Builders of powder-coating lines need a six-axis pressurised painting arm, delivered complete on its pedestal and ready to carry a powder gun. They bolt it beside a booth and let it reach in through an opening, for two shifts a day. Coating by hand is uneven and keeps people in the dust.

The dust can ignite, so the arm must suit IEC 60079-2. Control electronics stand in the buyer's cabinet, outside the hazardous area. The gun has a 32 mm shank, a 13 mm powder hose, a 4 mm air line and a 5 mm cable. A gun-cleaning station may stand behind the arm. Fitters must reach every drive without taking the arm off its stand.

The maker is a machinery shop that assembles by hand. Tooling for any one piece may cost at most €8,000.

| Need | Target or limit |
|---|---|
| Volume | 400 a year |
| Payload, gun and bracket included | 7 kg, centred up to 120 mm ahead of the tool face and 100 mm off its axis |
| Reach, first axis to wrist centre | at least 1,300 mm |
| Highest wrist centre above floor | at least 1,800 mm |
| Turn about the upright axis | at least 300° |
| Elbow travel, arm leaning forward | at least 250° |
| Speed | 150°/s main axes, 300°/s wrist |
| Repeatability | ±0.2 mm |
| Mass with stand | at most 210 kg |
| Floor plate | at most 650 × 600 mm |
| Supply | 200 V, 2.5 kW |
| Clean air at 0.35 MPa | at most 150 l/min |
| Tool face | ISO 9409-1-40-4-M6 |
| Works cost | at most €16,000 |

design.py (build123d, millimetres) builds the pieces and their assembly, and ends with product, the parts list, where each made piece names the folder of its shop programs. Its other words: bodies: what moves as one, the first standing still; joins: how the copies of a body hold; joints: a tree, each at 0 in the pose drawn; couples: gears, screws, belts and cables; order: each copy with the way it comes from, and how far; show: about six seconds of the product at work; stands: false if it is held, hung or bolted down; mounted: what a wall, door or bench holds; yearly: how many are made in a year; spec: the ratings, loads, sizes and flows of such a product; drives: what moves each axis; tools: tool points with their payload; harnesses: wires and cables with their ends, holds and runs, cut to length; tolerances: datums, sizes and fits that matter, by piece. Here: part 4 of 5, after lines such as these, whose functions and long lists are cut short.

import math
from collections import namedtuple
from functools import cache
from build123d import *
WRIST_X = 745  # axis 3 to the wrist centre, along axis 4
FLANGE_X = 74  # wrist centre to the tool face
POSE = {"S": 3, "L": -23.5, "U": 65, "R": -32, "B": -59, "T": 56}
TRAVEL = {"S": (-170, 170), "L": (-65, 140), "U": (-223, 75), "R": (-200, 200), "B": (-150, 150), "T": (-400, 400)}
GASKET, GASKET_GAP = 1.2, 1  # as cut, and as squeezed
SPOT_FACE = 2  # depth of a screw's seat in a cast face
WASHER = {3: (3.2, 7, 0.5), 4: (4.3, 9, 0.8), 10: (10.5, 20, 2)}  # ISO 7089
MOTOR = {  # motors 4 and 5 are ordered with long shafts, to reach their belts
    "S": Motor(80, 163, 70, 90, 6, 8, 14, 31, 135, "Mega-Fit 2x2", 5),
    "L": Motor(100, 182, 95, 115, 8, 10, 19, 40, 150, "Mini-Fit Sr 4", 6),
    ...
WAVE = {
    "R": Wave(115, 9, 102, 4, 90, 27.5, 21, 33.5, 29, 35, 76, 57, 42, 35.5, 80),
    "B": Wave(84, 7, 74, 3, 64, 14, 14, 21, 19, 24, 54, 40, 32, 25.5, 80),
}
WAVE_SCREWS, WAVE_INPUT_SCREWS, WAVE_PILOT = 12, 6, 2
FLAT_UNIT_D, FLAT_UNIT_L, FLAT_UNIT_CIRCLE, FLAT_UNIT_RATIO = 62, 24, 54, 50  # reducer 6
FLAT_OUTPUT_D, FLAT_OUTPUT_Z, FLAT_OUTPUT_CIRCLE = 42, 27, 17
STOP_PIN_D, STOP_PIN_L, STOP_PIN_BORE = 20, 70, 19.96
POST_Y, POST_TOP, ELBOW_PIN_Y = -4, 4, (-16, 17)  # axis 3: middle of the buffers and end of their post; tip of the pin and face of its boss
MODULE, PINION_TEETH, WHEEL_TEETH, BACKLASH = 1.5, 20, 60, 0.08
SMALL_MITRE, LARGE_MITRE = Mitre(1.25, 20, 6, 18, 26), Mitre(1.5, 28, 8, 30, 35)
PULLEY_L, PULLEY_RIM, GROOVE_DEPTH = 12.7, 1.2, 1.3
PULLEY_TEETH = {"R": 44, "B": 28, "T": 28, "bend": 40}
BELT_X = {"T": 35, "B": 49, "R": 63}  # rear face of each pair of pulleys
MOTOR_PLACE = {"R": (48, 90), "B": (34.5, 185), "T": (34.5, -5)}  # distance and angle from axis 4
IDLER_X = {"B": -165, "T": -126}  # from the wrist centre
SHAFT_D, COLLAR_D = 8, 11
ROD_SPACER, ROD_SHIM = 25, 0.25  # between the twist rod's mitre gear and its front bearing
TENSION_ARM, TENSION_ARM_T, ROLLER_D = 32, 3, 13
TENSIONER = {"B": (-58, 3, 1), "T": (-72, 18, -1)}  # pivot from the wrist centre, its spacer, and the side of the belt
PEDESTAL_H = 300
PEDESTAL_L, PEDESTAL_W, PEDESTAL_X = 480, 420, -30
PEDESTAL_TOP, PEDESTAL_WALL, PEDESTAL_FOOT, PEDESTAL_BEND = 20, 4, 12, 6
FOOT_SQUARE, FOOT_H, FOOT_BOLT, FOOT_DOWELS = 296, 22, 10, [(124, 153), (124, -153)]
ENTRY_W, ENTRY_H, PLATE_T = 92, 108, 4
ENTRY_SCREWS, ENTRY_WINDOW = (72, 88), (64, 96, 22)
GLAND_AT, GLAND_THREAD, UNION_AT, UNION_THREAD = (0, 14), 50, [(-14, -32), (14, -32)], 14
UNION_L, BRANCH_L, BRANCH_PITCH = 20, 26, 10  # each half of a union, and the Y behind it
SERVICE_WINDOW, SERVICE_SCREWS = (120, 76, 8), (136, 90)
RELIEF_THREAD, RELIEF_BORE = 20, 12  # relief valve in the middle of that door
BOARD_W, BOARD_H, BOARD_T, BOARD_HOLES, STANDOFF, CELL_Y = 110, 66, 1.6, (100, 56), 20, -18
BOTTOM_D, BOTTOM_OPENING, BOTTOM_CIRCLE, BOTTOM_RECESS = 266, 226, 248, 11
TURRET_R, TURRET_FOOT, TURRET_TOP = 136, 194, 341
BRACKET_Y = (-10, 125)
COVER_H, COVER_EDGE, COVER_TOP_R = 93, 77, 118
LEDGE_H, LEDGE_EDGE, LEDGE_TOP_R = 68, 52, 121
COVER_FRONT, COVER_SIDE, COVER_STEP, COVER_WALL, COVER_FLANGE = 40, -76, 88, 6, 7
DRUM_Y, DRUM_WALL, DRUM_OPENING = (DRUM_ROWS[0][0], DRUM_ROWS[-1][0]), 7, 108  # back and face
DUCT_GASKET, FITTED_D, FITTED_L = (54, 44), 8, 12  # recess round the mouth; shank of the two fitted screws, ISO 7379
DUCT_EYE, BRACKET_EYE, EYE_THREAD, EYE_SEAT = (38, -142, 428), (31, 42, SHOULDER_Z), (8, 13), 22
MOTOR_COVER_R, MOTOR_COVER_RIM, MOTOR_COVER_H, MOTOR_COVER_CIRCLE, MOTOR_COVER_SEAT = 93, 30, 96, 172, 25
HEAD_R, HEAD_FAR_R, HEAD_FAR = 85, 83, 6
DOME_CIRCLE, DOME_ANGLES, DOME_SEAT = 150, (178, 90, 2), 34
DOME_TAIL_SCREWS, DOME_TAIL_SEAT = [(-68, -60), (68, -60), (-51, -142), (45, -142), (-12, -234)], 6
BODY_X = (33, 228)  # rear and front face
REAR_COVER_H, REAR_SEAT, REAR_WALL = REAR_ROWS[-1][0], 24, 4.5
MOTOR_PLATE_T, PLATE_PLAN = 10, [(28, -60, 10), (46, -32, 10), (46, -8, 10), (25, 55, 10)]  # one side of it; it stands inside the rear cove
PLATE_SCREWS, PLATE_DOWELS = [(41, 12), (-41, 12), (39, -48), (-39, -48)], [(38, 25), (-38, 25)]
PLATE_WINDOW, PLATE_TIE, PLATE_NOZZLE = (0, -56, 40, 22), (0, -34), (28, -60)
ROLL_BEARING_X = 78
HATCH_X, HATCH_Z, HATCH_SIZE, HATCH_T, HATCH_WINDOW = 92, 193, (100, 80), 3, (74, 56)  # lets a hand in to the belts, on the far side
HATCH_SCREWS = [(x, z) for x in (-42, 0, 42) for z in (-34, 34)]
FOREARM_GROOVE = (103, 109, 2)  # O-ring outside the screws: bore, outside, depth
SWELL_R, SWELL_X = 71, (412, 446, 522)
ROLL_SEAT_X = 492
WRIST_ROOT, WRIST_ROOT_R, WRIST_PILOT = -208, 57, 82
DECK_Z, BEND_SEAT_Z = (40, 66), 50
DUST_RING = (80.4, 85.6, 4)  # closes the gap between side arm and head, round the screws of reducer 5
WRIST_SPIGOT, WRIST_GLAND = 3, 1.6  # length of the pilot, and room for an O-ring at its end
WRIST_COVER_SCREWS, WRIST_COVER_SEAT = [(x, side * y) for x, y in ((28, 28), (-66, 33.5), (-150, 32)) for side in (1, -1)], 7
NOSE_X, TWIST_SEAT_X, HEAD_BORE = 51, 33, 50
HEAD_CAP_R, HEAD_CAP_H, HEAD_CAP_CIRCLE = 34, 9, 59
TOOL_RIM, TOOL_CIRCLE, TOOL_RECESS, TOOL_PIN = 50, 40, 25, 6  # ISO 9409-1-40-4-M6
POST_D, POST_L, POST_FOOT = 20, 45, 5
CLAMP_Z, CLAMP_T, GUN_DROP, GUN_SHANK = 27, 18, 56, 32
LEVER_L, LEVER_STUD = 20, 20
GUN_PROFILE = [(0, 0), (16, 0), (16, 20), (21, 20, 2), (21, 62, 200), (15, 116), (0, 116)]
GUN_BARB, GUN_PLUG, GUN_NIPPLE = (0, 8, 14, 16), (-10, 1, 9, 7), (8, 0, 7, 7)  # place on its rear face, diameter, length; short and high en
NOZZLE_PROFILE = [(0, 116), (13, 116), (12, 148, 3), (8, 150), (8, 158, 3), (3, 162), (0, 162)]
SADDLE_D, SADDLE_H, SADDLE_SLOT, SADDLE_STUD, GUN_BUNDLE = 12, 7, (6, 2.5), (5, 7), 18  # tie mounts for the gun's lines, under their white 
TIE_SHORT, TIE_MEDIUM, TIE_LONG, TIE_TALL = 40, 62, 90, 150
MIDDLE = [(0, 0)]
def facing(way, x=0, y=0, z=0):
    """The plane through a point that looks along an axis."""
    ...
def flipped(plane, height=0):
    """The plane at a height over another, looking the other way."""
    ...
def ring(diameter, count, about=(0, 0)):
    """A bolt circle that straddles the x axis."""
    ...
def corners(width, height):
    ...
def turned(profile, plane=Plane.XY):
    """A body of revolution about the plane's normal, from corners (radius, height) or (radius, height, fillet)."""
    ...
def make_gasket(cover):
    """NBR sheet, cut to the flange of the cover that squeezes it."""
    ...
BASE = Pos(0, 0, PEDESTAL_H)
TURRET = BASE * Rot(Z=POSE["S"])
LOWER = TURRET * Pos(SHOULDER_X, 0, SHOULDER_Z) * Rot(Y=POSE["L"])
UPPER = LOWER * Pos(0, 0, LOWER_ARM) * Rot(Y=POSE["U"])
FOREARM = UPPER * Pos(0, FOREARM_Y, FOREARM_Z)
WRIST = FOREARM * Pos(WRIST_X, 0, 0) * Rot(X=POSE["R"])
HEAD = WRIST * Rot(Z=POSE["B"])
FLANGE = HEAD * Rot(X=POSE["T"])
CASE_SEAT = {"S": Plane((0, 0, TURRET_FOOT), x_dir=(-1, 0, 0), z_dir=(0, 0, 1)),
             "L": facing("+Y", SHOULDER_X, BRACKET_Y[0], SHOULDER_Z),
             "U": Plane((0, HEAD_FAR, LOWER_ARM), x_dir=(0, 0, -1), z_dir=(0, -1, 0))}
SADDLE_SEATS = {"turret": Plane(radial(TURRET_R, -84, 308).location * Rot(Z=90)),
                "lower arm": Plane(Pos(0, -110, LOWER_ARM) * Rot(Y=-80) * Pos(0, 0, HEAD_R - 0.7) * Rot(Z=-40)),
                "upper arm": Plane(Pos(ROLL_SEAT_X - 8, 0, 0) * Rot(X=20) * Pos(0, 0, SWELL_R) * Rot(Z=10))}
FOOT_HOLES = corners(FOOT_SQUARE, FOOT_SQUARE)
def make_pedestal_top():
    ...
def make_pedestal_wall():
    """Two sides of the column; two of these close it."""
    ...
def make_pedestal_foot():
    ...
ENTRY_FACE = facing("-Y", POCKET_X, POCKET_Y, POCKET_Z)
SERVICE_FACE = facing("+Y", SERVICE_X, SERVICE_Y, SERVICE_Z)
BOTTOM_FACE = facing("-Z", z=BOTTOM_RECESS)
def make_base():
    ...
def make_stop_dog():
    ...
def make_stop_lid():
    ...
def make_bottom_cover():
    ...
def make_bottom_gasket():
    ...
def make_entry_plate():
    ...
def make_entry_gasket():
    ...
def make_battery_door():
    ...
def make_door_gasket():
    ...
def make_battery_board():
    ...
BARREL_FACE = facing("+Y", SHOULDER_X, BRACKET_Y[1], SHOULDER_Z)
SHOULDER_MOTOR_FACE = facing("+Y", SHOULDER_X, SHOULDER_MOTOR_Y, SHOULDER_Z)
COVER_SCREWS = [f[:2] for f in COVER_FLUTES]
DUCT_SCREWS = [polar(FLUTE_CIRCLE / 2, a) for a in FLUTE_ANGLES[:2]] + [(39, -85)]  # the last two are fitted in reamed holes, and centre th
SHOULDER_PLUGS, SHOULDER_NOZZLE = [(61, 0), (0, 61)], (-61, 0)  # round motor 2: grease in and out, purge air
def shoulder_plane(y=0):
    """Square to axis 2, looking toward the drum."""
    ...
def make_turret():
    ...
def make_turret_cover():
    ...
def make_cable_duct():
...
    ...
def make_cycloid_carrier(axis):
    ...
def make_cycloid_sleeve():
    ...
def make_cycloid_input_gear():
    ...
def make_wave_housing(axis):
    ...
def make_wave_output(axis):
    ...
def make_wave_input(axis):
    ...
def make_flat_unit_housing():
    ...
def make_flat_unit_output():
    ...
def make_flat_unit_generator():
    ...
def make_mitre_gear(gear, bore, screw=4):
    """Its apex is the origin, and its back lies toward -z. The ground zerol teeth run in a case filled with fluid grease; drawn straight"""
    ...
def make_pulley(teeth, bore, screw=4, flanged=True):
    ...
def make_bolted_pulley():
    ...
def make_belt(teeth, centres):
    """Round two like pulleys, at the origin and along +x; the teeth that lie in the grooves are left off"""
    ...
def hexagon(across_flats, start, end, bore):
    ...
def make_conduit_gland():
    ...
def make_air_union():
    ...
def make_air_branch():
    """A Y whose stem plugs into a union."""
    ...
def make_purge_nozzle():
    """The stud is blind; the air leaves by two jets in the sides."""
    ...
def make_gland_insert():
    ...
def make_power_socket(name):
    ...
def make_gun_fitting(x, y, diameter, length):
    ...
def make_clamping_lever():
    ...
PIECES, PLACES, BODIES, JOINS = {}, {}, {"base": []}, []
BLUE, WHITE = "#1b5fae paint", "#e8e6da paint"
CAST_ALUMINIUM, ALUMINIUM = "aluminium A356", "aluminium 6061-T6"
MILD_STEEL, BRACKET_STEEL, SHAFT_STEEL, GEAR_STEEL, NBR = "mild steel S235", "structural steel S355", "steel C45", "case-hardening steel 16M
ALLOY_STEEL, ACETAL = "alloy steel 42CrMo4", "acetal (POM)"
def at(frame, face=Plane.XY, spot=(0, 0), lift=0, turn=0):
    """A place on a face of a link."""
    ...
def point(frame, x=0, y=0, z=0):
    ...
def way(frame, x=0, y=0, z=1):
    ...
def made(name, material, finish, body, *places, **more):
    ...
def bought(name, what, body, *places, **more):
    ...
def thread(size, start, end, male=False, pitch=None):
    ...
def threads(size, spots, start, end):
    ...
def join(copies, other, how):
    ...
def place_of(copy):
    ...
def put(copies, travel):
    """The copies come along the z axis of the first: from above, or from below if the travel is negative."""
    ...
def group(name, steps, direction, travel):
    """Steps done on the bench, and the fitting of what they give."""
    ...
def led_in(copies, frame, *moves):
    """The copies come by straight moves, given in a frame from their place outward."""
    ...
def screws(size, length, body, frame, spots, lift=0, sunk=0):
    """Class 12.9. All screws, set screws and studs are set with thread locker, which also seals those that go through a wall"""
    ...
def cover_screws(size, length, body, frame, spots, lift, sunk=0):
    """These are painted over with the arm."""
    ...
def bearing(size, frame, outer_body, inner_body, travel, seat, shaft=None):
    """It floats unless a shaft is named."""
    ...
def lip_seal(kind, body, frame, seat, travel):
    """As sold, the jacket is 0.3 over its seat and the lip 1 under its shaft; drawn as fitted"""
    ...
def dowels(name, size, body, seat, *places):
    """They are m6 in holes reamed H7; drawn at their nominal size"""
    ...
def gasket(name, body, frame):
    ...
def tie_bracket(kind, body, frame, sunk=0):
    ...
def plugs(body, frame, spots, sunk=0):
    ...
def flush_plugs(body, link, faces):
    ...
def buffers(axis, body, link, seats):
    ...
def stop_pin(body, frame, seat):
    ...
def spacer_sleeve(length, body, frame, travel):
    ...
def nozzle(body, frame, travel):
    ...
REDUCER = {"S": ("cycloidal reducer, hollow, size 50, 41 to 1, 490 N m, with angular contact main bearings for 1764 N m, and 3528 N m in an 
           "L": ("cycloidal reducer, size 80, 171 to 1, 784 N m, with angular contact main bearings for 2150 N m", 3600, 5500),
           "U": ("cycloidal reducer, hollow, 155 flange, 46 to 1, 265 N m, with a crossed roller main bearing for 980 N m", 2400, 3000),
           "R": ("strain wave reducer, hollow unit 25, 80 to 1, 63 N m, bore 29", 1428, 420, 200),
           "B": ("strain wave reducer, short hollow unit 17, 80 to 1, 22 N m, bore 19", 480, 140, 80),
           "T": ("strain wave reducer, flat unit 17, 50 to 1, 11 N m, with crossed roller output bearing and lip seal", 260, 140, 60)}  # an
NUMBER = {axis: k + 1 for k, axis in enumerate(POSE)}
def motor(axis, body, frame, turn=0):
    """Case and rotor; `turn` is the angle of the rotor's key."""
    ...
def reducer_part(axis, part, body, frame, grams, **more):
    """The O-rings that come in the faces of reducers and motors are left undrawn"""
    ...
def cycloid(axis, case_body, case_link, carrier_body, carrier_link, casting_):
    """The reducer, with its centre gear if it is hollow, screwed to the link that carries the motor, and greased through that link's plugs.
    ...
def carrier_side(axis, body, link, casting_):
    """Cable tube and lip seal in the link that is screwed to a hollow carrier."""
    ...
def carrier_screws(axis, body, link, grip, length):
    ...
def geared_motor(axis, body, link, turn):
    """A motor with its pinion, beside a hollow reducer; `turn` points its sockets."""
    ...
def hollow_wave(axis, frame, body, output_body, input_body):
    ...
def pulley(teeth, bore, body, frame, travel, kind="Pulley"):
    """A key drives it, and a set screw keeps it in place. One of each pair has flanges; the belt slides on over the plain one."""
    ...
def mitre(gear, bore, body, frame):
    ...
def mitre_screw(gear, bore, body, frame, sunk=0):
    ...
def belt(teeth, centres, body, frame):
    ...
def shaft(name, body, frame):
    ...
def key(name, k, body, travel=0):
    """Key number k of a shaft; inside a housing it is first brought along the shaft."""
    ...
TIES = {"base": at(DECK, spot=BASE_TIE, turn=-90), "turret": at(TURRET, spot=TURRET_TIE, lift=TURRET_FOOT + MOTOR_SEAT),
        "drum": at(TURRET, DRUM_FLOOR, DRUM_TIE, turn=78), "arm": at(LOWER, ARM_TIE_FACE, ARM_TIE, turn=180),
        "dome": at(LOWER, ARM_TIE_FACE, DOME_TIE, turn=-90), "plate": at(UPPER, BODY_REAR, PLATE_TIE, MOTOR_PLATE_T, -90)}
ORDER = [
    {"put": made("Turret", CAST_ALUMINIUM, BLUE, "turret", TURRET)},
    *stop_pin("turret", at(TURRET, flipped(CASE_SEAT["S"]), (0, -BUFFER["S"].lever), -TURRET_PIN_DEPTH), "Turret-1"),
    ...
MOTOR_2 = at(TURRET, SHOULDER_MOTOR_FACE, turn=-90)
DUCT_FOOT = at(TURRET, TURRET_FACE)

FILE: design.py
ORDER += [
    *cycloid("L", "turret", TURRET, "lower arm", LOWER, "Turret-1"),
    *plugs("turret", at(TURRET, SHOULDER_MOTOR_FACE), SHOULDER_PLUGS, 90),
    *nozzle("turret", at(TURRET, SHOULDER_MOTOR_FACE, SHOULDER_NOZZLE), 100),
    *group("motor 2", [{"put": motor("L", "turret", MOTOR_2)}, *put(reducer_part("L", "input gear", "L rotor", at(TURRET, CASE_SEAT["L"], turn=-90), 200), -40),
                       *screws(6, 30, "L rotor", at(TURRET, flipped(CASE_SEAT["L"], -18)), MIDDLE, sunk=12)], way(MOTOR_2), 170),
    *screws(8, 20, "turret", MOTOR_2, ring(MOTOR["L"].circle, 4), MOTOR["L"].flange),
    *group("lower arm", [{"put": made("Lower arm", CAST_ALUMINIUM, BLUE, "lower arm", LOWER)}, *buffers("U", "lower arm", LOWER, ELBOW_BUFFERS),
                         *buffers("L", "lower arm", LOWER, SHOULDER_BUFFERS),
                         *put(join(bought("Expander plug", "ball expander sealing plug 5 x 5.5", "lower arm", at(LOWER, ARM_TIE_FACE, ARM_TIE, -22.5), material="steel", finish=BLUE),
                                   "Lower arm-1", "press"), -10),
                         *lip_seal("shoulder", "lower arm", at(LOWER, flipped(HUB_FACE)), "Lower arm-1", -20)], way(LOWER, 0, -1, 0), 60),
    *carrier_screws("L", "lower arm", LOWER, 18, 35),
    *group("cable duct", [{"put": made("Cable duct", CAST_ALUMINIUM, BLUE, "turret", TURRET)},
                          *put(join(made("Seal sleeve", SHAFT_STEEL, "bright steel", "turret", at(TURRET, flipped(shoulder_plane(DRUM_Y[0])))), "Cable duct-1", "press"), 20),
                          *tie_bracket("Short", "turret", TIES["drum"], 70),
                          *put(made("Duct gasket", NBR, "black rubber", "turret", DUCT_FOOT * Pos(0, 0, (GASKET_GAP - GASKET) / 2)), -4)], way(TURRET, 0, -1, 0), 70),
    *put(bought("Fitted screw", f"shoulder screw ISO 7379, {FITTED_D} x {FITTED_L}, thread M6", "turret", *[at(DUCT_FOOT, spot=spot, lift=COVER_FLANGE) for spot in DUCT_SCREWS[1:]],
                material="steel 12.9", finish=BLUE, threads=[thread(6, (0, 0, -FITTED_L), (0, 0, -FITTED_L - 11), True)]), LEDGE_H + 25),
    *cover_screws(6, 20, "turret", DUCT_FOOT, DUCT_SCREWS[:1], COVER_FLANGE, LEDGE_H),
    *cycloid("U", "lower arm", LOWER, "upper arm", UPPER, "Lower arm-1"),
    *geared_motor("U", "lower arm", LOWER, 0),
    *plugs("lower arm", at(LOWER, ARM_TIE_FACE), ELBOW_PLUGS, 80),
    *tie_bracket("Short", "lower arm", TIES["arm"], 70),
    *tie_bracket("Tall", "lower arm", TIES["dome"], 70),
    *group("elbow housing", [{"put": made("Elbow housing", CAST_ALUMINIUM, BLUE, "upper arm", UPPER)}, *carrier_side("U", "upper arm", UPPER, "Elbow housing-1"),
                             *stop_pin("upper arm", at(UPPER, facing("-Y", y=ELBOW_PIN_Y[0] + STOP_PIN_L), ELBOW_PIN), "Elbow housing-1")], way(UPPER, 0, 1, 0), 100),
    *carrier_screws("U", "upper arm", UPPER, 18, 30),
]

# ---------------------------------------------------------------- forearm, with reducer 4 and the three nested shafts
ALONG, ROLLED = at(FOREARM, Plane.YZ), at(FOREARM, Plane.YZ, turn=POSE["R"])
ROLL_UNIT, ROLL_HUB, ROLL_FLANGE = at(ALONG, lift=ROLL_SEAT_X), at(ALONG, lift=ROLL_INPUT_X), at(ROLLED, lift=ROLL_OUTPUT_X)
DRIVER = {axis: at(ROLLED, lift=WRIST_X + x) for axis, x in IDLER_X.items()}

ORDER += group("forearm", [
    {"put": made("Forearm", CAST_ALUMINIUM, BLUE, "upper arm", FOREARM)},
    *group("reducer 4", [
        {"put": hollow_wave("R", ROLL_UNIT, "upper arm", "wrist", "R shaft")},
        *put(made("Roll hub", SHAFT_STEEL, "bright steel", "R shaft", ROLL_HUB), -10),
        *screws(3, 10, "R shaft", at(ROLL_HUB, facing("-Z", z=-5)), ring(WAVE["R"].input_circle, WAVE_INPUT_SCREWS)),
        *put(join(shaft("Roll tube", "R shaft", ALONG), "Roll hub-1", "press"), -25)], way(ALONG), 470),
    *screws(4, 16, "upper arm", ROLL_UNIT, ring(WAVE["R"].circle, WAVE_SCREWS), WAVE["R"].thick),
    *lip_seal("roll", "upper arm", at(FOREARM, facing("-X", SWELL_X[2])), "Forearm-1", -20),
    *put(made("Roll flange", ALUMINIUM, BLUE, "wrist", ROLL_FLANGE), 20),
    *screws(4, 25, "wrist", ROLL_FLANGE, ring(WAVE["R"].output_circle, WAVE_SCREWS), ROLL_FLANGE_T - 5, 8),
    *group("bend tube", [
        {"put": shaft("Bend tube", "B shaft", ROLLED)},
        *bearing("6700", at(ROLLED, lift=STEADY_X), "B shaft", "T shaft", 10, "Bend tube-1"),
        *bearing("6803", at(ROLLED, lift=MITRE_BACK["B"] - 5), "wrist", "B shaft", 30, "Roll flange-1", "Bend tube-1"),
        *key("Bend tube", 1, "B shaft"), *put(mitre(LARGE_MITRE, 17, "B shaft", DRIVER["B"]), 25), *mitre_screw(LARGE_MITRE, 17, "B shaft", DRIVER["B"])], way(ALONG), 500),
    *group("twist rod", [
        {"put": shaft("Twist rod", "T shaft", ROLLED)},
        *key("Twist rod", 1, "T shaft"), *put(mitre(SMALL_MITRE, 8, "T shaft", DRIVER["T"]), 55), *mitre_screw(SMALL_MITRE, 8, "T shaft", DRIVER["T"]),
        *put(bought("Shim ring", f"shim ring 8 x 14 x {ROD_SHIM}, steel, DIN 988", "T shaft", at(ROLLED, lift=ROD_BEARING_X - ROD_SPACER - ROD_SHIM),
                    material="steel", finish="bright steel"), 35),  # sets the mesh of the rod's gear from the front bearing
        *spacer_sleeve(ROD_SPACER, "T shaft", at(ROLLED, lift=ROD_BEARING_X - ROD_SPACER), 35)], way(ALONG), 550),
    *put(bought("Forearm O-ring", "ORING 104x2.5", "upper arm", at(ALONG, lift=BODY_X[1] + FOREARM_GROOVE[2] / 2)), -210),
], way(ALONG), 210) + screws(8, 50, "upper arm", at(FOREARM, facing("-X", BULKHEAD_X)), FOREARM_SCREWS)

# ---------------------------------------------------------------- wrist, built on the bench
BEND_UNIT, TWIST_UNIT, TOOL = at(WRIST, BEND_SEAT), at(HEAD, TWIST_SEAT), at(FLANGE, facing("+X", FLANGE_X))
IDLER = {axis: at(WRIST, spot=(IDLER_X[axis], 0), turn=180 + 180 / gear.teeth) for axis, gear in (("B", LARGE_MITRE), ("T", SMALL_MITRE))}
CROSS, TWIST_INPUT = HEAD, at(HEAD, Plane.YZ, turn=180 / SMALL_MITRE.teeth - 90)
BEND_PULLEY, HEAD_CAP, OVER = at(WRIST, lift=WRIST_BELT_Z["B"]), at(HEAD, HEAD_CAP_FACE), Rot(X=180)


def idler(axis, name, gear):
    """The gear is held in the gear case while its shaft comes down through it; its back bears on the lower bearing, the small one's through a spacer."""
    frame, body, gap = IDLER[axis], f"{axis} idler", IDLER_BEARINGS[0] - gear.mount
    return [{"put": mitre(gear, 8, body, frame * OVER), "from": way(WRIST, -1, 0, 0), "travel": 110},
            *group(name.lower(), [{"put": shaft(name, body, frame)},
                                  *bearing("698", at(frame, lift=IDLER_BEARINGS[0]), "wrist", body, -35, "Wrist body-1", f"{name}-1"),
                                  *bearing("608", at(frame, lift=IDLER_BEARINGS[1]), "wrist", body, 45, "Wrist body-1", f"{name}-1"),
                                  *(spacer_sleeve(gap, body, at(frame, lift=gear.mount), -30) if gap else []), *key(name, 0, body), *key(name, 1, body)], way(frame), 80),
            *mitre_screw(gear, 8, body, frame * OVER)]


def head_gear(name, body, frame):
    """Keyed to its shaft on the bench."""
    return [*key(name, 0, body), *put(mitre(SMALL_MITRE, 8, body, frame * OVER), 60), *mitre_screw(SMALL_MITRE, 8, body, frame * OVER)]


def tensioner(axis):
    """The arm is swung in until the belt is taut, and clamped by its screw; drawn with the belt still straight"""
    (angle, pivot), spacer = tensioner_lie(axis), TENSIONER[axis][1]
    arm = at(WRIST, WRIST_TOP, pivot, spacer, angle)
    return [*put(bought(f"Spacer {spacer}", f"steel spacer sleeve 4.3 x 10 x {spacer}", "wrist", at(WRIST, WRIST_TOP, pivot), material="steel", finish="zinc steel"), 20),
            *group(f"tensioner {NUMBER[axis]}", [
                {"put": made("Tension arm", BRACKET_STEEL, "zinc steel", "wrist", arm)},
                *put(bought("Tension roller", f"ball-bearing belt roller {ROLLER_D} x 10 on a stud M3", "wrist", at(arm, spot=(TENSION_ARM, 0), lift=TENSION_ARM_T), material="steel",
                            finish="bright steel", threads=[thread(3, (0, 0, 0), (0, 0, -TENSION_ARM_T), True)]), 6)], way(arm), 20),
            *screws(4, {"B": 12, "T": 30}[axis], "wrist", arm, MIDDLE, TENSION_ARM_T)]


ORDER += group("wrist", [
    {"put": made("Wrist body", CAST_ALUMINIUM, BLUE, "wrist", WRIST)},
    *bearing("698", at(ROLLED, lift=ROD_BEARING_X), "wrist", "T shaft", -110, "Wrist body-1"),
    *idler("T", "Twist idler shaft", SMALL_MITRE),
    *idler("B", "Bend idler shaft", LARGE_MITRE),
    *put(made("Bearing retainer", MILD_STEEL, "zinc steel", "wrist", at(WRIST, WRIST_TOP)), 40),
    *screws(3, 8, "wrist", at(WRIST, WRIST_TOP), RETAINER_SCREWS, RETAINER_T),
    *put(hollow_wave("B", BEND_UNIT, "wrist", "head", "B input"), 50),
    *screws(3, 12, "wrist", BEND_UNIT, ring(WAVE["B"].circle, WAVE_SCREWS), WAVE["B"].thick),
    *put(bought("Bend input pulley", "timing pulley HTD 3M, 40 teeth, 9 mm belt, with pilot, bolt holes and bearing seat", "B input", BEND_PULLEY, material="aluminium 6061", finish="aluminium"), 20),
    *screws(3, 12, "B input", BEND_PULLEY, ring(WAVE["B"].input_circle, WAVE_INPUT_SCREWS), PULLEY_L - 5),
    *put(made("Dust ring", ACETAL, "black plastic", "wrist", at(BEND_UNIT, lift=WAVE["B"].thick)), 20),
    *put(made("Wrist head", CAST_ALUMINIUM, BLUE, "head", HEAD), -20),
    *screws(3, 16, "head", at(HEAD, HEAD_CEILING), ring(WAVE["B"].output_circle, WAVE_SCREWS)),
    *bearing("698", at(TWIST_INPUT, lift=-SMALL_MITRE.mount - 6), "head", "T input", 100, "Wrist head-1"),
    *group("cross shaft", [{"put": shaft("Cross shaft", "T cross", CROSS)},
                           *bearing("698", at(CROSS, lift=SMALL_MITRE.mount), "head", "T cross", -25, "Wrist head-1", "Cross shaft-1"),
                           *head_gear("Cross shaft", "T cross", CROSS)], way(CROSS, z=-1), 160),
    *bearing("688", at(BEND_PULLEY, lift=PULLEY_L - 5), "B input", "T cross", 25, "Bend input pulley-1"),
    *key("Cross shaft", 1, "T cross"),
    *group("twist input shaft", [{"put": shaft("Twist input shaft", "T input", TWIST_INPUT)},
                                 *bearing("6903", at(TWIST_INPUT, lift=SMALL_MITRE.mount), "head", "T input", 25, "Wrist head-1", "Twist input shaft-1"),
                                 *head_gear("Twist input shaft", "T input", TWIST_INPUT)], way(TWIST_INPUT), 100),
    *put(join(reducer_part("T", "wave generator", "T input", at(TWIST_INPUT, lift=TWIST_SEAT_X), REDUCER["T"][3]), "Twist input shaft-1", "glue"), 35),  # on its flat, with retaining compound
    *put(reducer_part("T", "housing", "head", TWIST_UNIT, REDUCER["T"][1])
         + reducer_part("T", "output", "flange", at(FLANGE, TWIST_SEAT), REDUCER["T"][2], threads=threads(4, ring(FLAT_OUTPUT_CIRCLE, 6), FLAT_OUTPUT_Z, FLAT_OUTPUT_Z - 8)), 35),
    *screws(3, 25, "head", TWIST_UNIT, ring(FLAT_UNIT_CIRCLE, 8), FLAT_UNIT_L - 4, 12),
    *group("tool flange", [{"put": made("Tool flange", SHAFT_STEEL, "nickel", "flange", TOOL)},
                           *dowels("Tool dowel", "6x12", "flange", "Tool flange-1", at(TOOL, spot=TOOL_PIN_AT[0], lift=-7))], way(TOOL), 10),
    *screws(4, 12, "flange", TOOL, ring(FLAT_OUTPUT_CIRCLE, 6), -TOOL_RECESS_DEPTH),
    *group("head cap", [{"put": made("Head cap", ALUMINIUM, BLUE, "head", HEAD_CAP)},
                        *put(bought("Head cap O-ring", "ORING 46.5x2", "head", at(HEAD_CAP, lift=HEAD_CAP_GROOVE[0] - HEAD_CAP_GROOVE[1] / 2)), -10)], way(HEAD_CAP), 12),
    *cover_screws(3, 8, "head", HEAD_CAP, ring(HEAD_CAP_CIRCLE, 6), 3),
    *flush_plugs("head", HEAD, HEAD_PLUGS), *flush_plugs("wrist", WRIST, WRIST_PLUGS),
    *pulley(PULLEY_TEETH["bend"], 8, "B idler", at(IDLER["B"], lift=WRIST_BELT_Z["B"]), 20, "Plain pulley"),
    *tensioner("B"),
    *belt(PULLEY_TEETH["bend"], -IDLER_X["B"], "wrist", at(WRIST, lift=WRIST_BELT_Z["B"], turn=180)),
    *pulley(PULLEY_TEETH["T"], 8, "T idler", at(IDLER["T"], lift=WRIST_BELT_Z["T"]), 20, "Plain pulley"),
    *pulley(PULLEY_TEETH["T"], 8, "T cross", at(CROSS, lift=WRIST_BELT_Z["T"]), 20),
    *tensioner("T"),
    *belt(PULLEY_TEETH["T"], -IDLER_X["T"], "wrist", at(WRIST, lift=WRIST_BELT_Z["T"], turn=180)),
    *gasket("Wrist cover gasket", "wrist", at(WRIST, WRIST_TOP)),
    *put(made("Wrist cover", CAST_ALUMINIUM, BLUE, "wrist", at(WRIST, WRIST_TOP, lift=GASKET_GAP)), 40),
    *cover_screws(4, 16, "wrist", at(WRIST, WRIST_TOP), WRIST_COVER_SCREWS, GASKET_GAP + WRIST_COVER_SEAT),
    *put(bought("Wrist O-ring", "ORING 78x2", "wrist", at(WRIST, facing("+X", WRIST_ROOT + WRIST_SPIGOT + WRIST_GLAND / 2))), -10),
], way(ALONG), 110)
for side_ in (-1, 1):
    pair_ = cover_screws(6, 25, "wrist", at(WRIST, facing("+X", WRIST_ROOT)), [spot for spot in WRIST_SCREWS if spot[0] * side_ > 0], WRIST_FLANGE)
    ORDER += led_in(pair_[0]["put"], WRIST, (27, 0, 0), (0, 40 * side_, 0))

# ---------------------------------------------------------------- pulleys, motor plate and wrist motors
REAR, HATCH = at(UPPER, BODY_REAR), at(UPPER, HATCH_FACE)
WRIST_MOTOR = {axis: at(REAR, spot=spot, lift=MOTOR_PLATE_T, turn=-90) for axis, spot in MOTOR_SPOT.items()}
ORDER += [
    *bearing("6806", at(ALONG, lift=ROLL_BEARING_X), "upper arm", "R shaft", -60, "Elbow housing-1"),
    *bearing("6803", at(ALONG, lift=BELT_X["R"]), "R shaft", "B shaft", -45, "Roll tube-1"),
    *key("Roll tube", 0, "R shaft", -50), *pulley(PULLEY_TEETH["R"], 30, "R shaft", at(ALONG, lift=BELT_X["R"]), -50),
    *key("Bend tube", 0, "B shaft", -40), *pulley(PULLEY_TEETH["B"], 17, "B shaft", at(ROLLED, lift=BELT_X["B"]), -40),
    *key("Twist rod", 0, "T shaft", -25), *pulley(PULLEY_TEETH["T"], 8, "T shaft", at(ROLLED, lift=BELT_X["T"]), -25),
    # The spring holds the rod on its front bearing against the gear's 25 N of thrust, whatever gasket and warmth do to the length; drawn as a ring
    *put(bought("Wave spring", "crest-to-crest wave spring 8.5 x 12, 4.3 free, 60 N at 2", "T shaft", at(ROLLED, lift=PLATE_X), material="spring steel", finish="bright steel"), -10),
    *[step for axis, (centres, angle) in MOTOR_PLACE.items() for step in belt(PULLEY_TEETH[axis], centres, "upper arm", at(ALONG, lift=BELT_X[axis], turn=180 - angle))],
    *dowels("Plate dowel", "5x16", "upper arm", "Elbow housing-1", *[at(UPPER, BODY_REAR, spot, -8) for spot in PLATE_DOWELS]),
    *group("motor plate", [{"put": made("Motor plate", ALUMINIUM, "aluminium", "upper arm", REAR)},
                           *bearing("698", at(REAR, spot=AXIS_4), "upper arm", "T shaft", -10, "Motor plate-1")], way(REAR), 15),
    *screws(4, 12, "upper arm", REAR, PLATE_SCREWS, MOTOR_PLATE_T - 4.5),
]
for axis_ in "TBR":  # farthest from the hatch first. Each pulley enters 3 nearer to axis 4, a hand leads the slack belt onto it, and the motor is drawn out by a spring gauge
    seat_ = WRIST_MOTOR[axis_]
    unit_, wheel_ = MOTOR[axis_], at(seat_, lift=PLATE_X - MOTOR_PLATE_T - BELT_X[axis_] - PULLEY_L)
    size_, spots_ = unit_.screw - 1, ring(unit_.circle, 4)
    ORDER += [
        *group(f"motor {NUMBER[axis_]}", [{"put": motor(axis_, "upper arm", seat_, 180)},
                                          *pulley(PULLEY_TEETH[axis_], unit_.shaft, f"{axis_} rotor", wheel_, -20, "Plain pulley")], way(seat_), 60),
        *put(bought(f"Washer M{size_}", f"ISO7089 M{size_}", "upper arm", *[at(seat_, spot=spot, lift=unit_.flange) for spot in spots_]), 10),
        *screws(size_, 4 * size_, "upper arm", seat_, spots_, unit_.flange + WASHER[size_][2]),
    ]
ORDER += [
    *tie_bracket("Short", "upper arm", TIES["plate"]),
    *nozzle("upper arm", at(REAR, spot=PLATE_NOZZLE, lift=MOTOR_PLATE_T, turn=90), 60),
    *gasket("Hatch gasket", "upper arm", HATCH),
    *put(made("Belt hatch", MILD_STEEL, BLUE, "upper arm", at(HATCH, lift=GASKET_GAP)), 10),
    *cover_screws(4, 10, "upper arm", HATCH, HATCH_SCREWS, GASKET_GAP + HATCH_T),
]

# ---------------------------------------------------------------- battery door; the harness follows, then the covers
DOOR, ENTRY = at(BASE, SERVICE_FACE, lift=GASKET_GAP), at(BASE, ENTRY_FACE, lift=GASKET_GAP)
BOARD, GLAND = at(DOOR * OVER, lift=STANDOFF), at(ENTRY, spot=GLAND_AT, lift=PLATE_T)
UNIONS = [at(ENTRY, spot=spot, lift=PLATE_T) for spot in UNION_AT]
BRANCH, BOTTOM = at(UNIONS[0] * OVER, lift=UNION_L, turn=90), at(BASE, BOTTOM_FACE)


def cover(name, body, frame, travel):
    return gasket(f"{name} gasket", body, frame) + put(made(name, CAST_ALUMINIUM, BLUE, body, at(frame, lift=GASKET_GAP)), travel)


ORDER += [
    *gasket("Door gasket", "base", at(BASE, SERVICE_FACE)),
    *group("battery door", [
        {"put": made("Battery door", MILD_STEEL, BLUE, "base", DOOR)},
        *put(bought("Relief valve", "bulkhead pressure relief valve M20x1.5 with sealing washer, opens at 0.025 MPa, 300 l/min at 0.03", "base", at(DOOR, lift=PLATE_T),
                    material="brass", finish="nickel", threads=[thread(RELIEF_THREAD, (0, 0, 0), (0, 0, -11), True, 1.5)]), 15),
        *put(bought("Valve nut", "bulkhead nut M20x1.5", "base", at(DOOR, lift=-5), material="brass", finish="nickel", threads=[thread(RELIEF_THREAD, (0, 0, 0), (0, 0, 5), pitch=1.5)]), -12),
        *put(bought("Standoff", f"brass board pillar M3 x {STANDOFF} with a 4 mm stud", "base", *[at(DOOR * OVER, spot=spot) for spot in corners(*BOARD_HOLES)],
                    material="brass", finish="brass", threads=[thread(3, (0, 0, 0), (0, 0, -PLATE_T), True), thread(3, (0, 0, STANDOFF), (0, 0, STANDOFF - 6))]), 10),
        *put(made("Battery board", "FR4", "green", "base", BOARD), 10),
        *screws(3, 6, "base", BOARD, corners(*BOARD_HOLES), BOARD_T)], way(DOOR), 50),
    *cover_screws(5, 12, "base", DOOR, corners(*SERVICE_SCREWS), PLATE_T),
    *cover("Rear cover", "upper arm", REAR, 140),
    *cover_screws(5, 35, "upper arm", REAR, REAR_SCREWS, GASKET_GAP + REAR_SEAT),
    *cover("Elbow cap", "upper arm", at(UPPER, ELBOW_CAP_FACE), 30),
    *cover_screws(4, 12, "upper arm", at(UPPER, ELBOW_CAP_FACE), ELBOW_CAP_SCREWS, GASKET_GAP + 5),
    *cover("Elbow dome", "lower arm", at(LOWER, DOME_FACE), 90),
    *cover_screws(5, 45, "lower arm", at(LOWER, DOME_FACE), DOME_SCREWS, GASKET_GAP + DOME_SEAT),
    *cover_screws(5, 16, "lower arm", at(LOWER, DOME_FACE), DOME_TAIL_SCREWS, GASKET_GAP + DOME_TAIL_SEAT),
    *cover("Motor cover", "turret", at(TURRET, BARREL_FACE), 100),
    *cover_screws(5, 35, "turret", at(TURRET, BARREL_FACE), ring(MOTOR_COVER_CIRCLE, 8), GASKET_GAP + MOTOR_COVER_SEAT),
    *cover("Turret cover", "turret", DUCT_FOOT, 75),
    *cover_screws(6, 20, "turret", DUCT_FOOT, COVER_SCREWS, GASKET_GAP + COVER_FLANGE, COVER_H),
    *[step for face in (facing("+Z", *DUCT_EYE), facing("+Z", *BRACKET_EYE).rotated((0, 0, -25))) for step in put(
        bought("Eye bolt", "eye bolt DIN580 M8, 140 kg, steel C15E", "turret", at(TURRET, face), material="forged steel C15E", finish=BLUE, grams=55,
               threads=[thread(EYE_THREAD[0], (0, 0, -EYE_THREAD[1]), (0, 0, 0), True)]), 24)],
]

# ---------------------------------------------------------------- on site: pedestal, supply and gun
CLAMP, GUN = at(TOOL, lift=CLAMP_Z), at(TOOL, spot=(0, -GUN_DROP), lift=CLAMP_Z - 2)
SADDLES = {body: at(link, seat) for (body, seat), link in zip(SADDLE_SEATS.items(), (TURRET, LOWER, FOREARM))}
GUN_NAME = "automatic electrostatic powder gun, 12 V, 100 kV"
GUN_EARTH = at(CLAMP, CLAMP_FAR, (CLAMP_CROSS_Y, 0))  # post and clamp are left bare, and a lead earths them with the tool flange
ORDER += [
    *group("pedestal", [  # MAG fillet welds
        {"put": made("Pedestal foot", MILD_STEEL, WHITE, "base", Pos(PEDESTAL_X, 0, 0))},
        *[step for turn in (0, 180) for step in put(join(join(made("Pedestal wall", MILD_STEEL, WHITE, "base", Pos(PEDESTAL_X, 0, PEDESTAL_FOOT) * Rot(Z=turn)),
                                                              "Pedestal foot-1", "weld"), "Pedestal top-1", "weld"), 280)],
        *put(made("Pedestal top", MILD_STEEL, WHITE, "base", Pos(0, 0, PEDESTAL_H - PEDESTAL_TOP)), 20),
        *dowels("Foot dowel", "8x24", "base", "Pedestal top-1", *[at(BASE, spot=spot, lift=-12) for spot in FOOT_DOWELS])], [0, 0, -1], 20),
    *[step for spot in FOOT_HOLES for copies in (bought("Foot washer", f"ISO7089 M{FOOT_BOLT}", "base", at(BASE, spot=spot, lift=FOOT_H - SPOT_FACE)), screws(FOOT_BOLT, 40, "base", BASE, [spot], FOOT_H)[0]["put"])
      for step in led_in(copies, BASE, (0, 0, 50), (*spot, 0))],
    *gasket("Entry gasket", "base", at(BASE, ENTRY_FACE)),
    {"group": "cable entry", "steps": [
        {"put": made("Entry plate", MILD_STEEL, "black paint", "base", ENTRY)},
        *put(bought("Air union", "push-in bulkhead union M14x1, 10 to 6 mm tube", "base", *UNIONS, material="brass", finish="nickel",
                    threads=[thread(UNION_THREAD, (0, 0, 0), (0, 0, -14), True, 1)]), 30),
        *put(bought("Union nut", "bulkhead nut M14x1", "base", *[at(union, lift=-PLATE_T - 4) for union in UNIONS], material="brass", finish="nickel",
                    threads=[thread(UNION_THREAD, (0, 0, 0), (0, 0, 4), pitch=1)]), -20),
        *put(bought("Supply conduit", "braided flexible steel conduit 48 with gland M50x1.5", "base", GLAND, material="steel", finish="zinc steel", grams=600,
                    threads=[thread(GLAND_THREAD, (0, 0, 0), (0, 0, -12), True, 1.5)]), 20),
        *put(join(bought("Gland insert", "pressure-tight sealing insert for gland M50", "base", at(GLAND, lift=-12), material="rubber NBR", finish="black rubber"),
                  "Supply conduit-1", "press"), -20),
        *put(bought("Gland nut", "gland lock nut M50x1.5", "base", at(GLAND, lift=-PLATE_T - 6, turn=30), material="brass", finish="nickel",
                    threads=[thread(GLAND_THREAD, (0, 0, 0), (0, 0, 6), pitch=1.5)]), -20)]},
    *led_in(["@cable entry"], ENTRY, (0, 0, 66), (-180, 0, 0)),
    *screws(6, 12, "base", ENTRY, corners(*ENTRY_SCREWS), PLATE_T),
    *led_in(join(bought("Air branch", "push-in Y for two 6 mm tubes, with a 6 mm stem", "base", BRANCH, material="PBT", finish="black plastic"), "Air union-1", "press"),
            BASE, (0, 104, 0), (170, 0, 0), (0, 0, -200), (PEDESTAL_L, 0, 0)),
    *[step for copies in (gasket("Bottom gasket", "base", BOTTOM)[0]["put"], made("Bottom cover", MILD_STEEL, "zinc steel", "base", at(BOTTOM, lift=GASKET_GAP)))
      for step in led_in(copies, BASE, (0, 0, -PEDESTAL_H / 2), (PEDESTAL_L, 0, 0))],  # through a hand hole, once the supply is plugged in
    *screws(5, 12, "base", BOTTOM, ring(BOTTOM_CIRCLE, 8), GASKET_GAP + PLATE_T),
    *[step for body, place in SADDLES.items() for step in put(
        bought("Hose saddle", f"cable tie mount on a steel stud M{SADDLE_STUD[0]}", body, place, material=ACETAL, finish="white plastic",
               threads=[thread(SADDLE_STUD[0], (0, 0, 0), (0, 0, -SADDLE_STUD[1]), True)]), 12)],
    *put(made("Gun post", ALUMINIUM, "aluminium", "flange", TOOL), 12),
    *screws(6, 12, "flange", TOOL, TOOL_SCREWS, POST_FOOT),
    *put(made("Gun clamp", ALUMINIUM, "aluminium", "flange", CLAMP), 30),
    *put(bought("Clamping lever", f"clamping lever M5 x {LEVER_STUD}", "flange", at(CLAMP, CLAMP_NEAR, turn=80), material="zinc", finish="black paint",
                threads=[thread(5, (0, 0, 0), (0, 0, -LEVER_STUD), True)]), LEVER_STUD + 3),
    *put(join(bought("Gun body", GUN_NAME, "flange", GUN, material=ACETAL, finish="#27496f plastic", grams=380), "Gun clamp-1", "clamp")
         + bought("Gun nozzle", GUN_NAME, "flange", GUN, material="PTFE", finish="white plastic", grams=40)
         + bought("Gun hose barb", GUN_NAME, "flange", GUN, material="PTFE", finish="white plastic")
         + bought("Gun air nipple", GUN_NAME, "flange", GUN, material="brass", finish="nickel")
         + bought("Gun cable plug", GUN_NAME, "flange", GUN, material="PA6", finish="black plastic"), 70),
    *screws(5, 20, "flange", at(CLAMP, CLAMP_NEAR), [(-CLAMP_SCREW_Y, 0)], -4),
    *put(bought("Gun earth washer", "serrated contact lock washer M4, 8 x 1.2", "flange", GUN_EARTH, material="spring steel", finish="zinc steel"), 10),
    *put(bought("Gun earth screw", "ISO4762 M4x8", "flange", at(GUN_EARTH, lift=1.2)), 10),
]
join(["Pedestal wall-2"], "Pedestal wall-1", "weld")


def placed(name, piece):
    return [place * piece for place in PLACES[name]]


if __name__ == "__main__":
    assembly = Compound(children=[
        *placed("Turret", make_turret()),  # Turret
        *placed("Centre gear", make_centre_gear()),  # Centre gear
        *placed("Base", make_base()),  # Base
        *placed("Cable tube 1", make_cable_tube("S")),  # Cable tube 1
        *placed("Long tie bracket", make_tie_bracket(TIE_LONG)),  # Long tie bracket
        *placed("Connector bracket", make_connector_bracket()),  # Connector bracket
        *placed("Pinion", make_pinion()),  # Pinion
        *placed("Medium tie bracket", make_tie_bracket(TIE_MEDIUM)),  # Medium tie bracket
        *placed("Lower arm", make_lower_arm()),  # Lower arm
        *placed("Duct gasket", make_duct_gasket()),  # Duct gasket
        *placed("Cable duct", make_cable_duct()),  # Cable duct
        *placed("Short tie bracket", make_tie_bracket(TIE_SHORT)),  # Short tie bracket
        *placed("Elbow housing", make_elbow_housing()),  # Elbow housing
        *placed("Cable tube 3", make_cable_tube("U")),  # Cable tube 3
        *placed("Forearm", make_forearm()),  # Forearm
        *placed("Roll hub", make_roll_hub()),  # Roll hub
        *placed("Roll tube", make_shaft("Roll tube")),  # Roll tube
        *placed("Roll flange", make_roll_flange()),  # Roll flange
        *placed("Bend tube", make_shaft("Bend tube")),  # Bend tube
        *placed("Twist rod", make_shaft("Twist rod")),  # Twist rod
        *placed("Wrist body", make_wrist_body()),  # Wrist body
        *placed("Twist idler shaft", make_shaft("Twist idler shaft")),  # Twist idler shaft
        *placed("Bend idler shaft", make_shaft("Bend idler shaft")),  # Bend idler shaft
        *placed("Bearing retainer", make_bearing_retainer()),  # Bearing retainer
        *placed("Wrist head", make_wrist_head()),  # Wrist head
        *placed("Cross shaft", make_shaft("Cross shaft")),  # Cross shaft
        *placed("Twist input shaft", make_shaft("Twist input shaft")),  # Twist input shaft
        *placed("Tool flange", make_tool_flange()),  # Tool flange
        *placed("Head cap", make_head_cap()),  # Head cap
        *placed("Tension arm", make_tension_arm()),  # Tension arm
        *placed("Wrist cover gasket", make_gasket(make_wrist_cover())),  # Wrist cover gasket
        *placed("Wrist cover", make_wrist_cover()),  # Wrist cover
        *placed("Motor plate", make_motor_plate()),  # Motor plate
        *placed("Hatch gasket", make_hatch_gasket()),  # Hatch gasket
        *placed("Belt hatch", make_belt_hatch()),  # Belt hatch
        *placed("Door gasket", make_door_gasket()),  # Door gasket
        *placed("Battery door", make_battery_door()),  # Battery door
        *placed("Battery board", make_battery_board()),  # Battery board
        *placed("Rear cover gasket", make_gasket(make_rear_cover())),  # Rear cover gasket
        *placed("Rear cover", make_rear_cover()),  # Rear cover
        *placed("Elbow cap gasket", make_gasket(make_elbow_cap())),  # Elbow cap gasket
        *placed("Elbow cap", make_elbow_cap()),  # Elbow cap
        *placed("Elbow dome gasket", make_gasket(make_elbow_dome())),  # Elbow dome gasket
        *placed("Elbow dome", make_elbow_dome()),  # Elbow dome
        *placed("Motor cover gasket", make_gasket(make_motor_cover())),  # Motor cover gasket
        *placed("Motor cover", make_motor_cover()),  # Motor cover
        *placed("Turret cover gasket", make_gasket(make_turret_cover())),  # Turret cover gasket
        *placed("Turret cover", make_turret_cover()),  # Turret cover
        *placed("Pedestal foot", make_pedestal_foot()),  # Pedestal foot
        *placed("Pedestal wall", make_pedestal_wall()),  # Pedestal wall
        *placed("Pedestal top", make_pedestal_top()),  # Pedestal top
        *placed("Entry gasket", make_entry_gasket()),  # Entry gasket
        *placed("Entry plate", make_entry_plate()),  # Entry plate
        *placed("Bottom gasket", make_bottom_gasket()),  # Bottom gasket
        *placed("Bottom cover", make_bottom_cover()),  # Bottom cover
        *placed("Gun post", make_gun_post()),  # Gun post
        *placed("Gun clamp", make_gun_clamp()),  # Gun clamp
        *placed("Stop dog", make_stop_dog()),  # Stop dog
        *placed("Stop lid", make_stop_lid()),  # Stop lid
        *placed("Seal sleeve", make_seal_sleeve()),  # Seal sleeve
        *placed("Tall tie bracket", make_tie_bracket(TIE_TALL)),  # Tall tie bracket
        *placed("Dust ring", make_ring(*DUST_RING)),  # Dust ring
        *placed("Reducer 1 case", make_cycloid_case("S")),  # Reducer 1 case
        *placed("Reducer 1 carrier", make_cycloid_carrier("S")),  # Reducer 1 carrier
        *placed("Reducer 1 input", make_cycloid_sleeve()),  # Reducer 1 input
        *placed("Tube lip seal", make_lip_seal("tube")),  # Tube lip seal
        *placed("Base lip seal", make_lip_seal("base")),  # Base lip seal
        *placed("Earth lock washer", make_ring(6.4, 12, 1.6)),  # Earth lock washer
        *placed("Earth screw", make_cap_screw(6, 10)),  # Earth screw
        *placed("Motor 1 case", make_motor_case("S")),  # Motor 1 case
        *placed("Motor 1 rotor", make_motor_rotor("S")),  # Motor 1 rotor
        *placed("Screw plug", make_screw_plug()),  # Screw plug
        *placed("Reducer 2 case", make_cycloid_case("L")),  # Reducer 2 case
        *placed("Reducer 2 carrier", make_cycloid_carrier("L")),  # Reducer 2 carrier
        *placed("Purge nozzle", make_purge_nozzle()),  # Purge nozzle
        *placed("Motor 2 case", make_motor_case("L")),  # Motor 2 case
        *placed("Motor 2 rotor", make_motor_rotor("L")),  # Motor 2 rotor
        *placed("Reducer 2 input gear", make_cycloid_input_gear()),  # Reducer 2 input gear
        *placed("Expander plug", make_dowel(5, 5.5)),  # Expander plug
        *placed("Shoulder lip seal", make_lip_seal("shoulder")),  # Shoulder lip seal
        *placed("Reducer 3 case", make_cycloid_case("U")),  # Reducer 3 case
        *placed("Reducer 3 carrier", make_cycloid_carrier("U")),  # Reducer 3 carrier
        *placed("Reducer 3 input", make_cycloid_sleeve()),  # Reducer 3 input
        *placed("Motor 3 case", make_motor_case("U")),  # Motor 3 case
        *placed("Motor 3 rotor", make_motor_rotor("U")),  # Motor 3 rotor
        *placed("Elbow lip seal", make_lip_seal("elbow")),  # Elbow lip seal
        *placed("Reducer 4 housing", make_wave_housing("R")),  # Reducer 4 housing

        *placed("Reducer 4 output", make_wave_output("R")),  # Reducer 4 output
        *placed("Reducer 4 input", make_wave_input("R")),  # Reducer 4 input
        *placed("Bearing 6803 outer ring", make_bearing_ring("6803", outer=True)),  # Bearing 6803 outer ring
        *placed("Bearing 6803 inner ring", make_bearing_ring("6803", outer=False)),  # Bearing 6803 inner ring
        *placed("Mitre gear 28T bore 17", make_mitre_gear(LARGE_MITRE, 17)),  # Mitre gear 28T bore 17
        *placed("Mitre gear 20T bore 8", make_mitre_gear(SMALL_MITRE, 8)),  # Mitre gear 20T bore 8
        *placed("Forearm O-ring", make_o_ring(104, 2.5)),  # Forearm O-ring
        *placed("Bearing 698 outer ring", make_bearing_ring("698", outer=True)),  # Bearing 698 outer ring
        *placed("Bearing 698 inner ring", make_bearing_ring("698", outer=False)),  # Bearing 698 inner ring
        *placed("Bearing 608 outer ring", make_bearing_ring("608", outer=True)),  # Bearing 608 outer ring
        *placed("Bearing 608 inner ring", make_bearing_ring("608", outer=False)),  # Bearing 608 inner ring
        *placed("Mitre gear 28T bore 8", make_mitre_gear(LARGE_MITRE, 8)),  # Mitre gear 28T bore 8
        *placed("Reducer 5 housing", make_wave_housing("B")),  # Reducer 5 housing
        *placed("Reducer 5 output", make_wave_output("B")),  # Reducer 5 output
        *placed("Reducer 5 input", make_wave_input("B")),  # Reducer 5 input
        *placed("Bend input pulley", make_bolted_pulley()),  # Bend input pulley
        *placed("Bearing 688 outer ring", make_bearing_ring("688", outer=True)),  # Bearing 688 outer ring
        *placed("Bearing 688 inner ring", make_bearing_ring("688", outer=False)),  # Bearing 688 inner ring
        *placed("Reducer 6 wave generator", make_flat_unit_generator()),  # Reducer 6 wave generator
        *placed("Reducer 6 housing", make_flat_unit_housing()),  # Reducer 6 housing
        *placed("Reducer 6 output", make_flat_unit_output()),  # Reducer 6 output
        *placed("Head cap O-ring", make_o_ring(46.5, 2)),  # Head cap O-ring
        *placed("Plain pulley 40T bore 8", make_pulley(40, 8, flanged=False)),  # Plain pulley 40T bore 8
        *placed("Spacer 3", make_ring(4.3, 10, 3)),  # Spacer 3
        *placed("Tension roller", make_tension_roller()),  # Tension roller
        *placed("Belt 450", make_belt(PULLEY_TEETH["bend"], -IDLER_X["B"])),  # Belt 450
        *placed("Plain pulley 28T bore 8", make_pulley(28, 8, flanged=False)),  # Plain pulley 28T bore 8
        *placed("Pulley 28T bore 8", make_pulley(28, 8)),  # Pulley 28T bore 8
        *placed("Spacer 18", make_ring(4.3, 10, 18)),  # Spacer 18
        *placed("Belt 336", make_belt(PULLEY_TEETH["T"], -IDLER_X["T"])),  # Belt 336
        *placed("Wrist O-ring", make_o_ring(78, 2)),  # Wrist O-ring
        *placed("Bearing 6806 outer ring", make_bearing_ring("6806", outer=True)),  # Bearing 6806 outer ring
        *placed("Bearing 6806 inner ring", make_bearing_ring("6806", outer=False)),  # Bearing 6806 inner ring
        *placed("Pulley 44T bore 30", make_pulley(44, 30)),  # Pulley 44T bore 30
        *placed("Pulley 28T bore 17", make_pulley(28, 17, screw=3)),  # Pulley 28T bore 17
        *placed("Belt 228", make_belt(PULLEY_TEETH["R"], MOTOR_PLACE["R"][0])),  # Belt 228
        *placed("Belt 153", make_belt(PULLEY_TEETH["B"], MOTOR_PLACE["B"][0])),  # Belt 153
        *placed("Plate dowel", make_dowel(5, 16)),  # Plate dowel
        *placed("Motor 4 case", make_motor_case("R")),  # Motor 4 case
        *placed("Motor 4 rotor", make_motor_rotor("R")),  # Motor 4 rotor
        *placed("Plain pulley 44T bore 14", make_pulley(44, 14, flanged=False)),  # Plain pulley 44T bore 14
        *placed("Washer M4", make_ring(*WASHER[4])),  # Washer M4
        *placed("Motor 5 case", make_motor_case("B")),  # Motor 5 case
        *placed("Motor 5 rotor", make_motor_rotor("B")),  # Motor 5 rotor
        *placed("Washer M3", make_ring(*WASHER[3])),  # Washer M3
        *placed("Motor 6 case", make_motor_case("T")),  # Motor 6 case
        *placed("Motor 6 rotor", make_motor_rotor("T")),  # Motor 6 rotor
        *placed("Standoff", make_standoff()),  # Standoff
        *placed("Hose saddle", make_hose_saddle()),  # Hose saddle
        *placed("Eye bolt", make_eye_bolt()),  # Eye bolt
        *placed("Foot washer", make_ring(*WASHER[FOOT_BOLT])),  # Foot washer
        *placed("Air union", make_air_union()),  # Air union
        *placed("Union nut", hexagon(17, 0, 4, UNION_THREAD)),  # Union nut
        *placed("Supply conduit", make_conduit_gland()),  # Supply conduit
        *placed("Gland insert", make_gland_insert()),  # Gland insert
        *placed("Gland nut", hexagon(55, 0, 6, GLAND_THREAD)),  # Gland nut
        *placed("Air branch", make_air_branch()),  # Air branch
        *placed("Tool dowel", make_dowel(TOOL_PIN, 12)),  # Tool dowel
        *placed("Gun body", turned(GUN_PROFILE)),  # Gun body
        *placed("Gun nozzle", turned(NOZZLE_PROFILE)),  # Gun nozzle
        *placed("Gun hose barb", make_gun_fitting(*GUN_BARB)),  # Gun hose barb
        *placed("Gun air nipple", make_gun_fitting(*GUN_NIPPLE)),  # Gun air nipple
        *placed("Gun cable plug", make_gun_fitting(*GUN_PLUG)),  # Gun cable plug
        *placed("Clamping lever", make_clamping_lever()),  # Clamping lever
        *placed("Stop pin", make_dowel(STOP_PIN_D, STOP_PIN_L)),  # Stop pin
        *placed("Stop buffer 40x50", make_stop_buffer("S")),  # Stop buffer 40x50
        *placed("Stop buffer 40x25", make_stop_buffer("L")),  # Stop buffer 40x25
        *placed("Stop buffer 30x20", make_stop_buffer("U")),  # Stop buffer 30x20
        *placed("Main power socket", make_power_socket("Main power socket")),  # Main power socket
        *placed("Power socket", make_power_socket("Power socket")),  # Power socket
        *placed("Flush plug", make_set_screw(6, 6)),  # Flush plug
        *placed("Fitted screw", make_fitted_screw()),  # Fitted screw
        *placed("Roll lip seal", make_lip_seal("roll")),  # Roll lip seal
        *placed("Parallel key", make_key()),  # Parallel key
        *placed("Shim ring", make_ring(8.05, 14, ROD_SHIM)),  # Shim ring
        *placed("Shaft spacer 25", make_ring(8.05, COLLAR_D, ROD_SPACER)),  # Shaft spacer 25
        *placed("Shaft spacer 9", make_ring(8.05, COLLAR_D, LARGE_MITRE.mount - SMALL_MITRE.mount)),  # Shaft spacer 9
        *placed("Wave spring", make_ring(8.5, 12, BELT_X["T"] - PLATE_X)),  # Wave spring
        *placed("Bearing 6700 outer ring", make_bearing_ring("6700", True)),  # Bearing 6700 outer ring
        *placed("Bearing 6700 inner ring", make_bearing_ring("6700", False)),  # Bearing 6700 inner ring
        *placed("Bearing 6903 outer ring", make_bearing_ring("6903", True)),  # Bearing 6903 outer ring
        *placed("Bearing 6903 inner ring", make_bearing_ring("6903", False)),  # Bearing 6903 inner ring
        *placed("Relief valve", make_relief_valve()),  # Relief valve
        *placed("Valve nut", hexagon(24, 0, 5, RELIEF_THREAD)),  # Valve nut
        *placed("Foot dowel", make_dowel(8, 24)),  # Foot dowel
        *placed("Gun earth washer", make_ring(4.3, 8, 1.2)),  # Gun earth washer
        *placed("Gun earth screw", make_cap_screw(4, 8)),  # Gun earth screw
        *placed("Cover screw M10x30", make_cap_screw(10, 30)),  # Cover screw M10x30
        *placed("Cap screw M4x25", make_cap_screw(4, 25)),  # Cap screw M4x25
        *placed("Cap screw M4x16", make_cap_screw(4, 16)),  # Cap screw M4x16
        *placed("Cap screw M8x35", make_cap_screw(8, 35)),  # Cap screw M8x35
        *placed("Cap screw M10x40", make_cap_screw(10, 40)),  # Cap screw M10x40
        *placed("Cap screw M6x12", make_cap_screw(6, 12)),  # Cap screw M6x12
        *placed("Set screw M4x4", make_set_screw(4, 4)),  # Set screw M4x4
        *placed("Cap screw M6x16", make_cap_screw(6, 16)),  # Cap screw M6x16
        *placed("Cap screw M6x30", make_cap_screw(6, 30)),  # Cap screw M6x30
        *placed("Cap screw M8x20", make_cap_screw(8, 20)),  # Cap screw M8x20
        *placed("Cap screw M12x35", make_cap_screw(12, 35)),  # Cap screw M12x35
        *placed("Cover screw M6x20", make_cap_screw(6, 20)),  # Cover screw M6x20
        *placed("Cap screw M6x25", make_cap_screw(6, 25)),  # Cap screw M6x25
        *placed("Cap screw M8x30", make_cap_screw(8, 30)),  # Cap screw M8x30
        *placed("Cap screw M3x10", make_cap_screw(3, 10)),  # Cap screw M3x10
        *placed("Cap screw M8x50", make_cap_screw(8, 50)),  # Cap screw M8x50
        *placed("Cap screw M3x8", make_cap_screw(3, 8)),  # Cap screw M3x8
        *placed("Cap screw M3x12", make_cap_screw(3, 12)),  # Cap screw M3x12
        *placed("Cap screw M3x16", make_cap_screw(3, 16)),  # Cap screw M3x16
        *placed("Cap screw M3x25", make_cap_screw(3, 25)),  # Cap screw M3x25
        *placed("Cap screw M4x12", make_cap_screw(4, 12)),  # Cap screw M4x12
        *placed("Cover screw M3x8", make_cap_screw(3, 8)),  # Cover screw M3x8
        *placed("Cap screw M4x30", make_cap_screw(4, 30)),  # Cap screw M4x30
        *placed("Cover screw M4x16", make_cap_screw(4, 16)),  # Cover screw M4x16
        *placed("Cover screw M6x25", make_cap_screw(6, 25)),  # Cover screw M6x25
        *placed("Set screw M3x3", make_set_screw(3, 3)),  # Set screw M3x3
        *placed("Cover screw M4x10", make_cap_screw(4, 10)),  # Cover screw M4x10
        *placed("Cap screw M3x6", make_cap_screw(3, 6)),  # Cap screw M3x6
        *placed("Cover screw M5x12", make_cap_screw(5, 12)),  # Cover screw M5x12
        *placed("Cover screw M5x35", make_cap_screw(5, 35)),  # Cover screw M5x35
        *placed("Cover screw M4x12", make_cap_screw(4, 12)),  # Cover screw M4x12
        *placed("Cover screw M5x45", make_cap_screw(5, 45)),  # Cover screw M5x45
        *placed("Cover screw M5x16", make_cap_screw(5, 16)),  # Cover screw M5x16
        *placed("Cap screw M5x12", make_cap_screw(5, 12)),  # Cap screw M5x12
        *placed("Cap screw M5x20", make_cap_screw(5, 20)),  # Cap screw M5x20
    ])


# ================================================================ motion
def hinge(name, on, moves, frame, axis=(0, 0, 1)):
    joint = {"name": name, "type": "hinge", "on": on, "moves": moves, "at": point(frame), "axis": way(frame, *axis)}
    return {**joint, "range": [end - POSE[name] for end in TRAVEL[name]]} if name in TRAVEL else joint


def spindle(body, on, copy, lift=0):
    """A rotor or shaft that turns without end, about the z axis of one of its copies."""
    return hinge(body, on, body, at(place_of(copy), lift=lift))


def geared(follows, drive, ratio, wheel, driver, **more):
    return {"follows": follows, "drive": drive, "ratio": ratio, "between": [wheel, driver], **more}


def belted(follows, drive, wheel, driver, belt_):
    return {"follows": follows, "drive": drive, "between": [wheel, driver], "belt": belt_}


SPUR_RATIO = WHEEL_TEETH / PINION_TEETH
TORQUE = {"S": (310, 930), "L": (650, 1300), "U": (260, 660), "R": (35, 105), "B": (22, 43), "T": (10, 23)}  # rated, peak: motor x ratio x efficiency, or the reducer's limit; the controller caps the peak of axis 2
# A turn of axis 4 adds one turn to motors 5 and 6, and a turn of axis 5 one to motor 6; the couples give only each motor's own axis
COUPLED = {"B": {"with": "R"}, "T": {"with": "B"}}
JOINTS = [
    hinge("S", "base", "turret", at(TURRET, lift=TURRET_FOOT - 10)),
    hinge("L", "turret", "lower arm", LOWER * Pos(0, BRACKET_Y[0] - 10, 0), (0, 1, 0)),
    hinge("U", "lower arm", "upper arm", UPPER * Pos(0, HEAD_FAR + 10, 0), (0, 1, 0)),
    hinge("R", "upper arm", "wrist", at(ROLL_UNIT, lift=10)),
    hinge("B", "wrist", "head", at(WRIST, lift=BEND_SEAT_Z - 10)),
    hinge("T", "head", "flange", at(TWIST_UNIT, lift=20)),
    spindle("S input", "turret", "Reducer 1 input-1"), spindle("S rotor", "turret", "Motor 1 rotor-1"),
    spindle("L rotor", "turret", "Motor 2 rotor-1"),
    spindle("U input", "lower arm", "Reducer 3 input-1"), spindle("U rotor", "lower arm", "Motor 3 rotor-1"),
    spindle("R shaft", "upper arm", "Reducer 4 input-1"), spindle("R rotor", "upper arm", "Motor 4 rotor-1"),
    spindle("B input", "wrist", "Bend input pulley-1", -20), spindle("B idler", "wrist", "Bend idler shaft-1", IDLER_BEARINGS[1]),
    spindle("B shaft", "wrist", "Bend tube-1", MITRE_BACK["B"]), spindle("B rotor", "upper arm", "Motor 5 rotor-1"),
    spindle("T input", "head", "Twist input shaft-1"), spindle("T cross", "head", "Cross shaft-1", SMALL_MITRE.mount),
    spindle("T idler", "wrist", "Twist idler shaft-1", IDLER_BEARINGS[1]),
    spindle("T shaft", "wrist", "Twist rod-1", ROD_BEARING_X), spindle("T rotor", "upper arm", "Motor 6 rotor-1"),
]
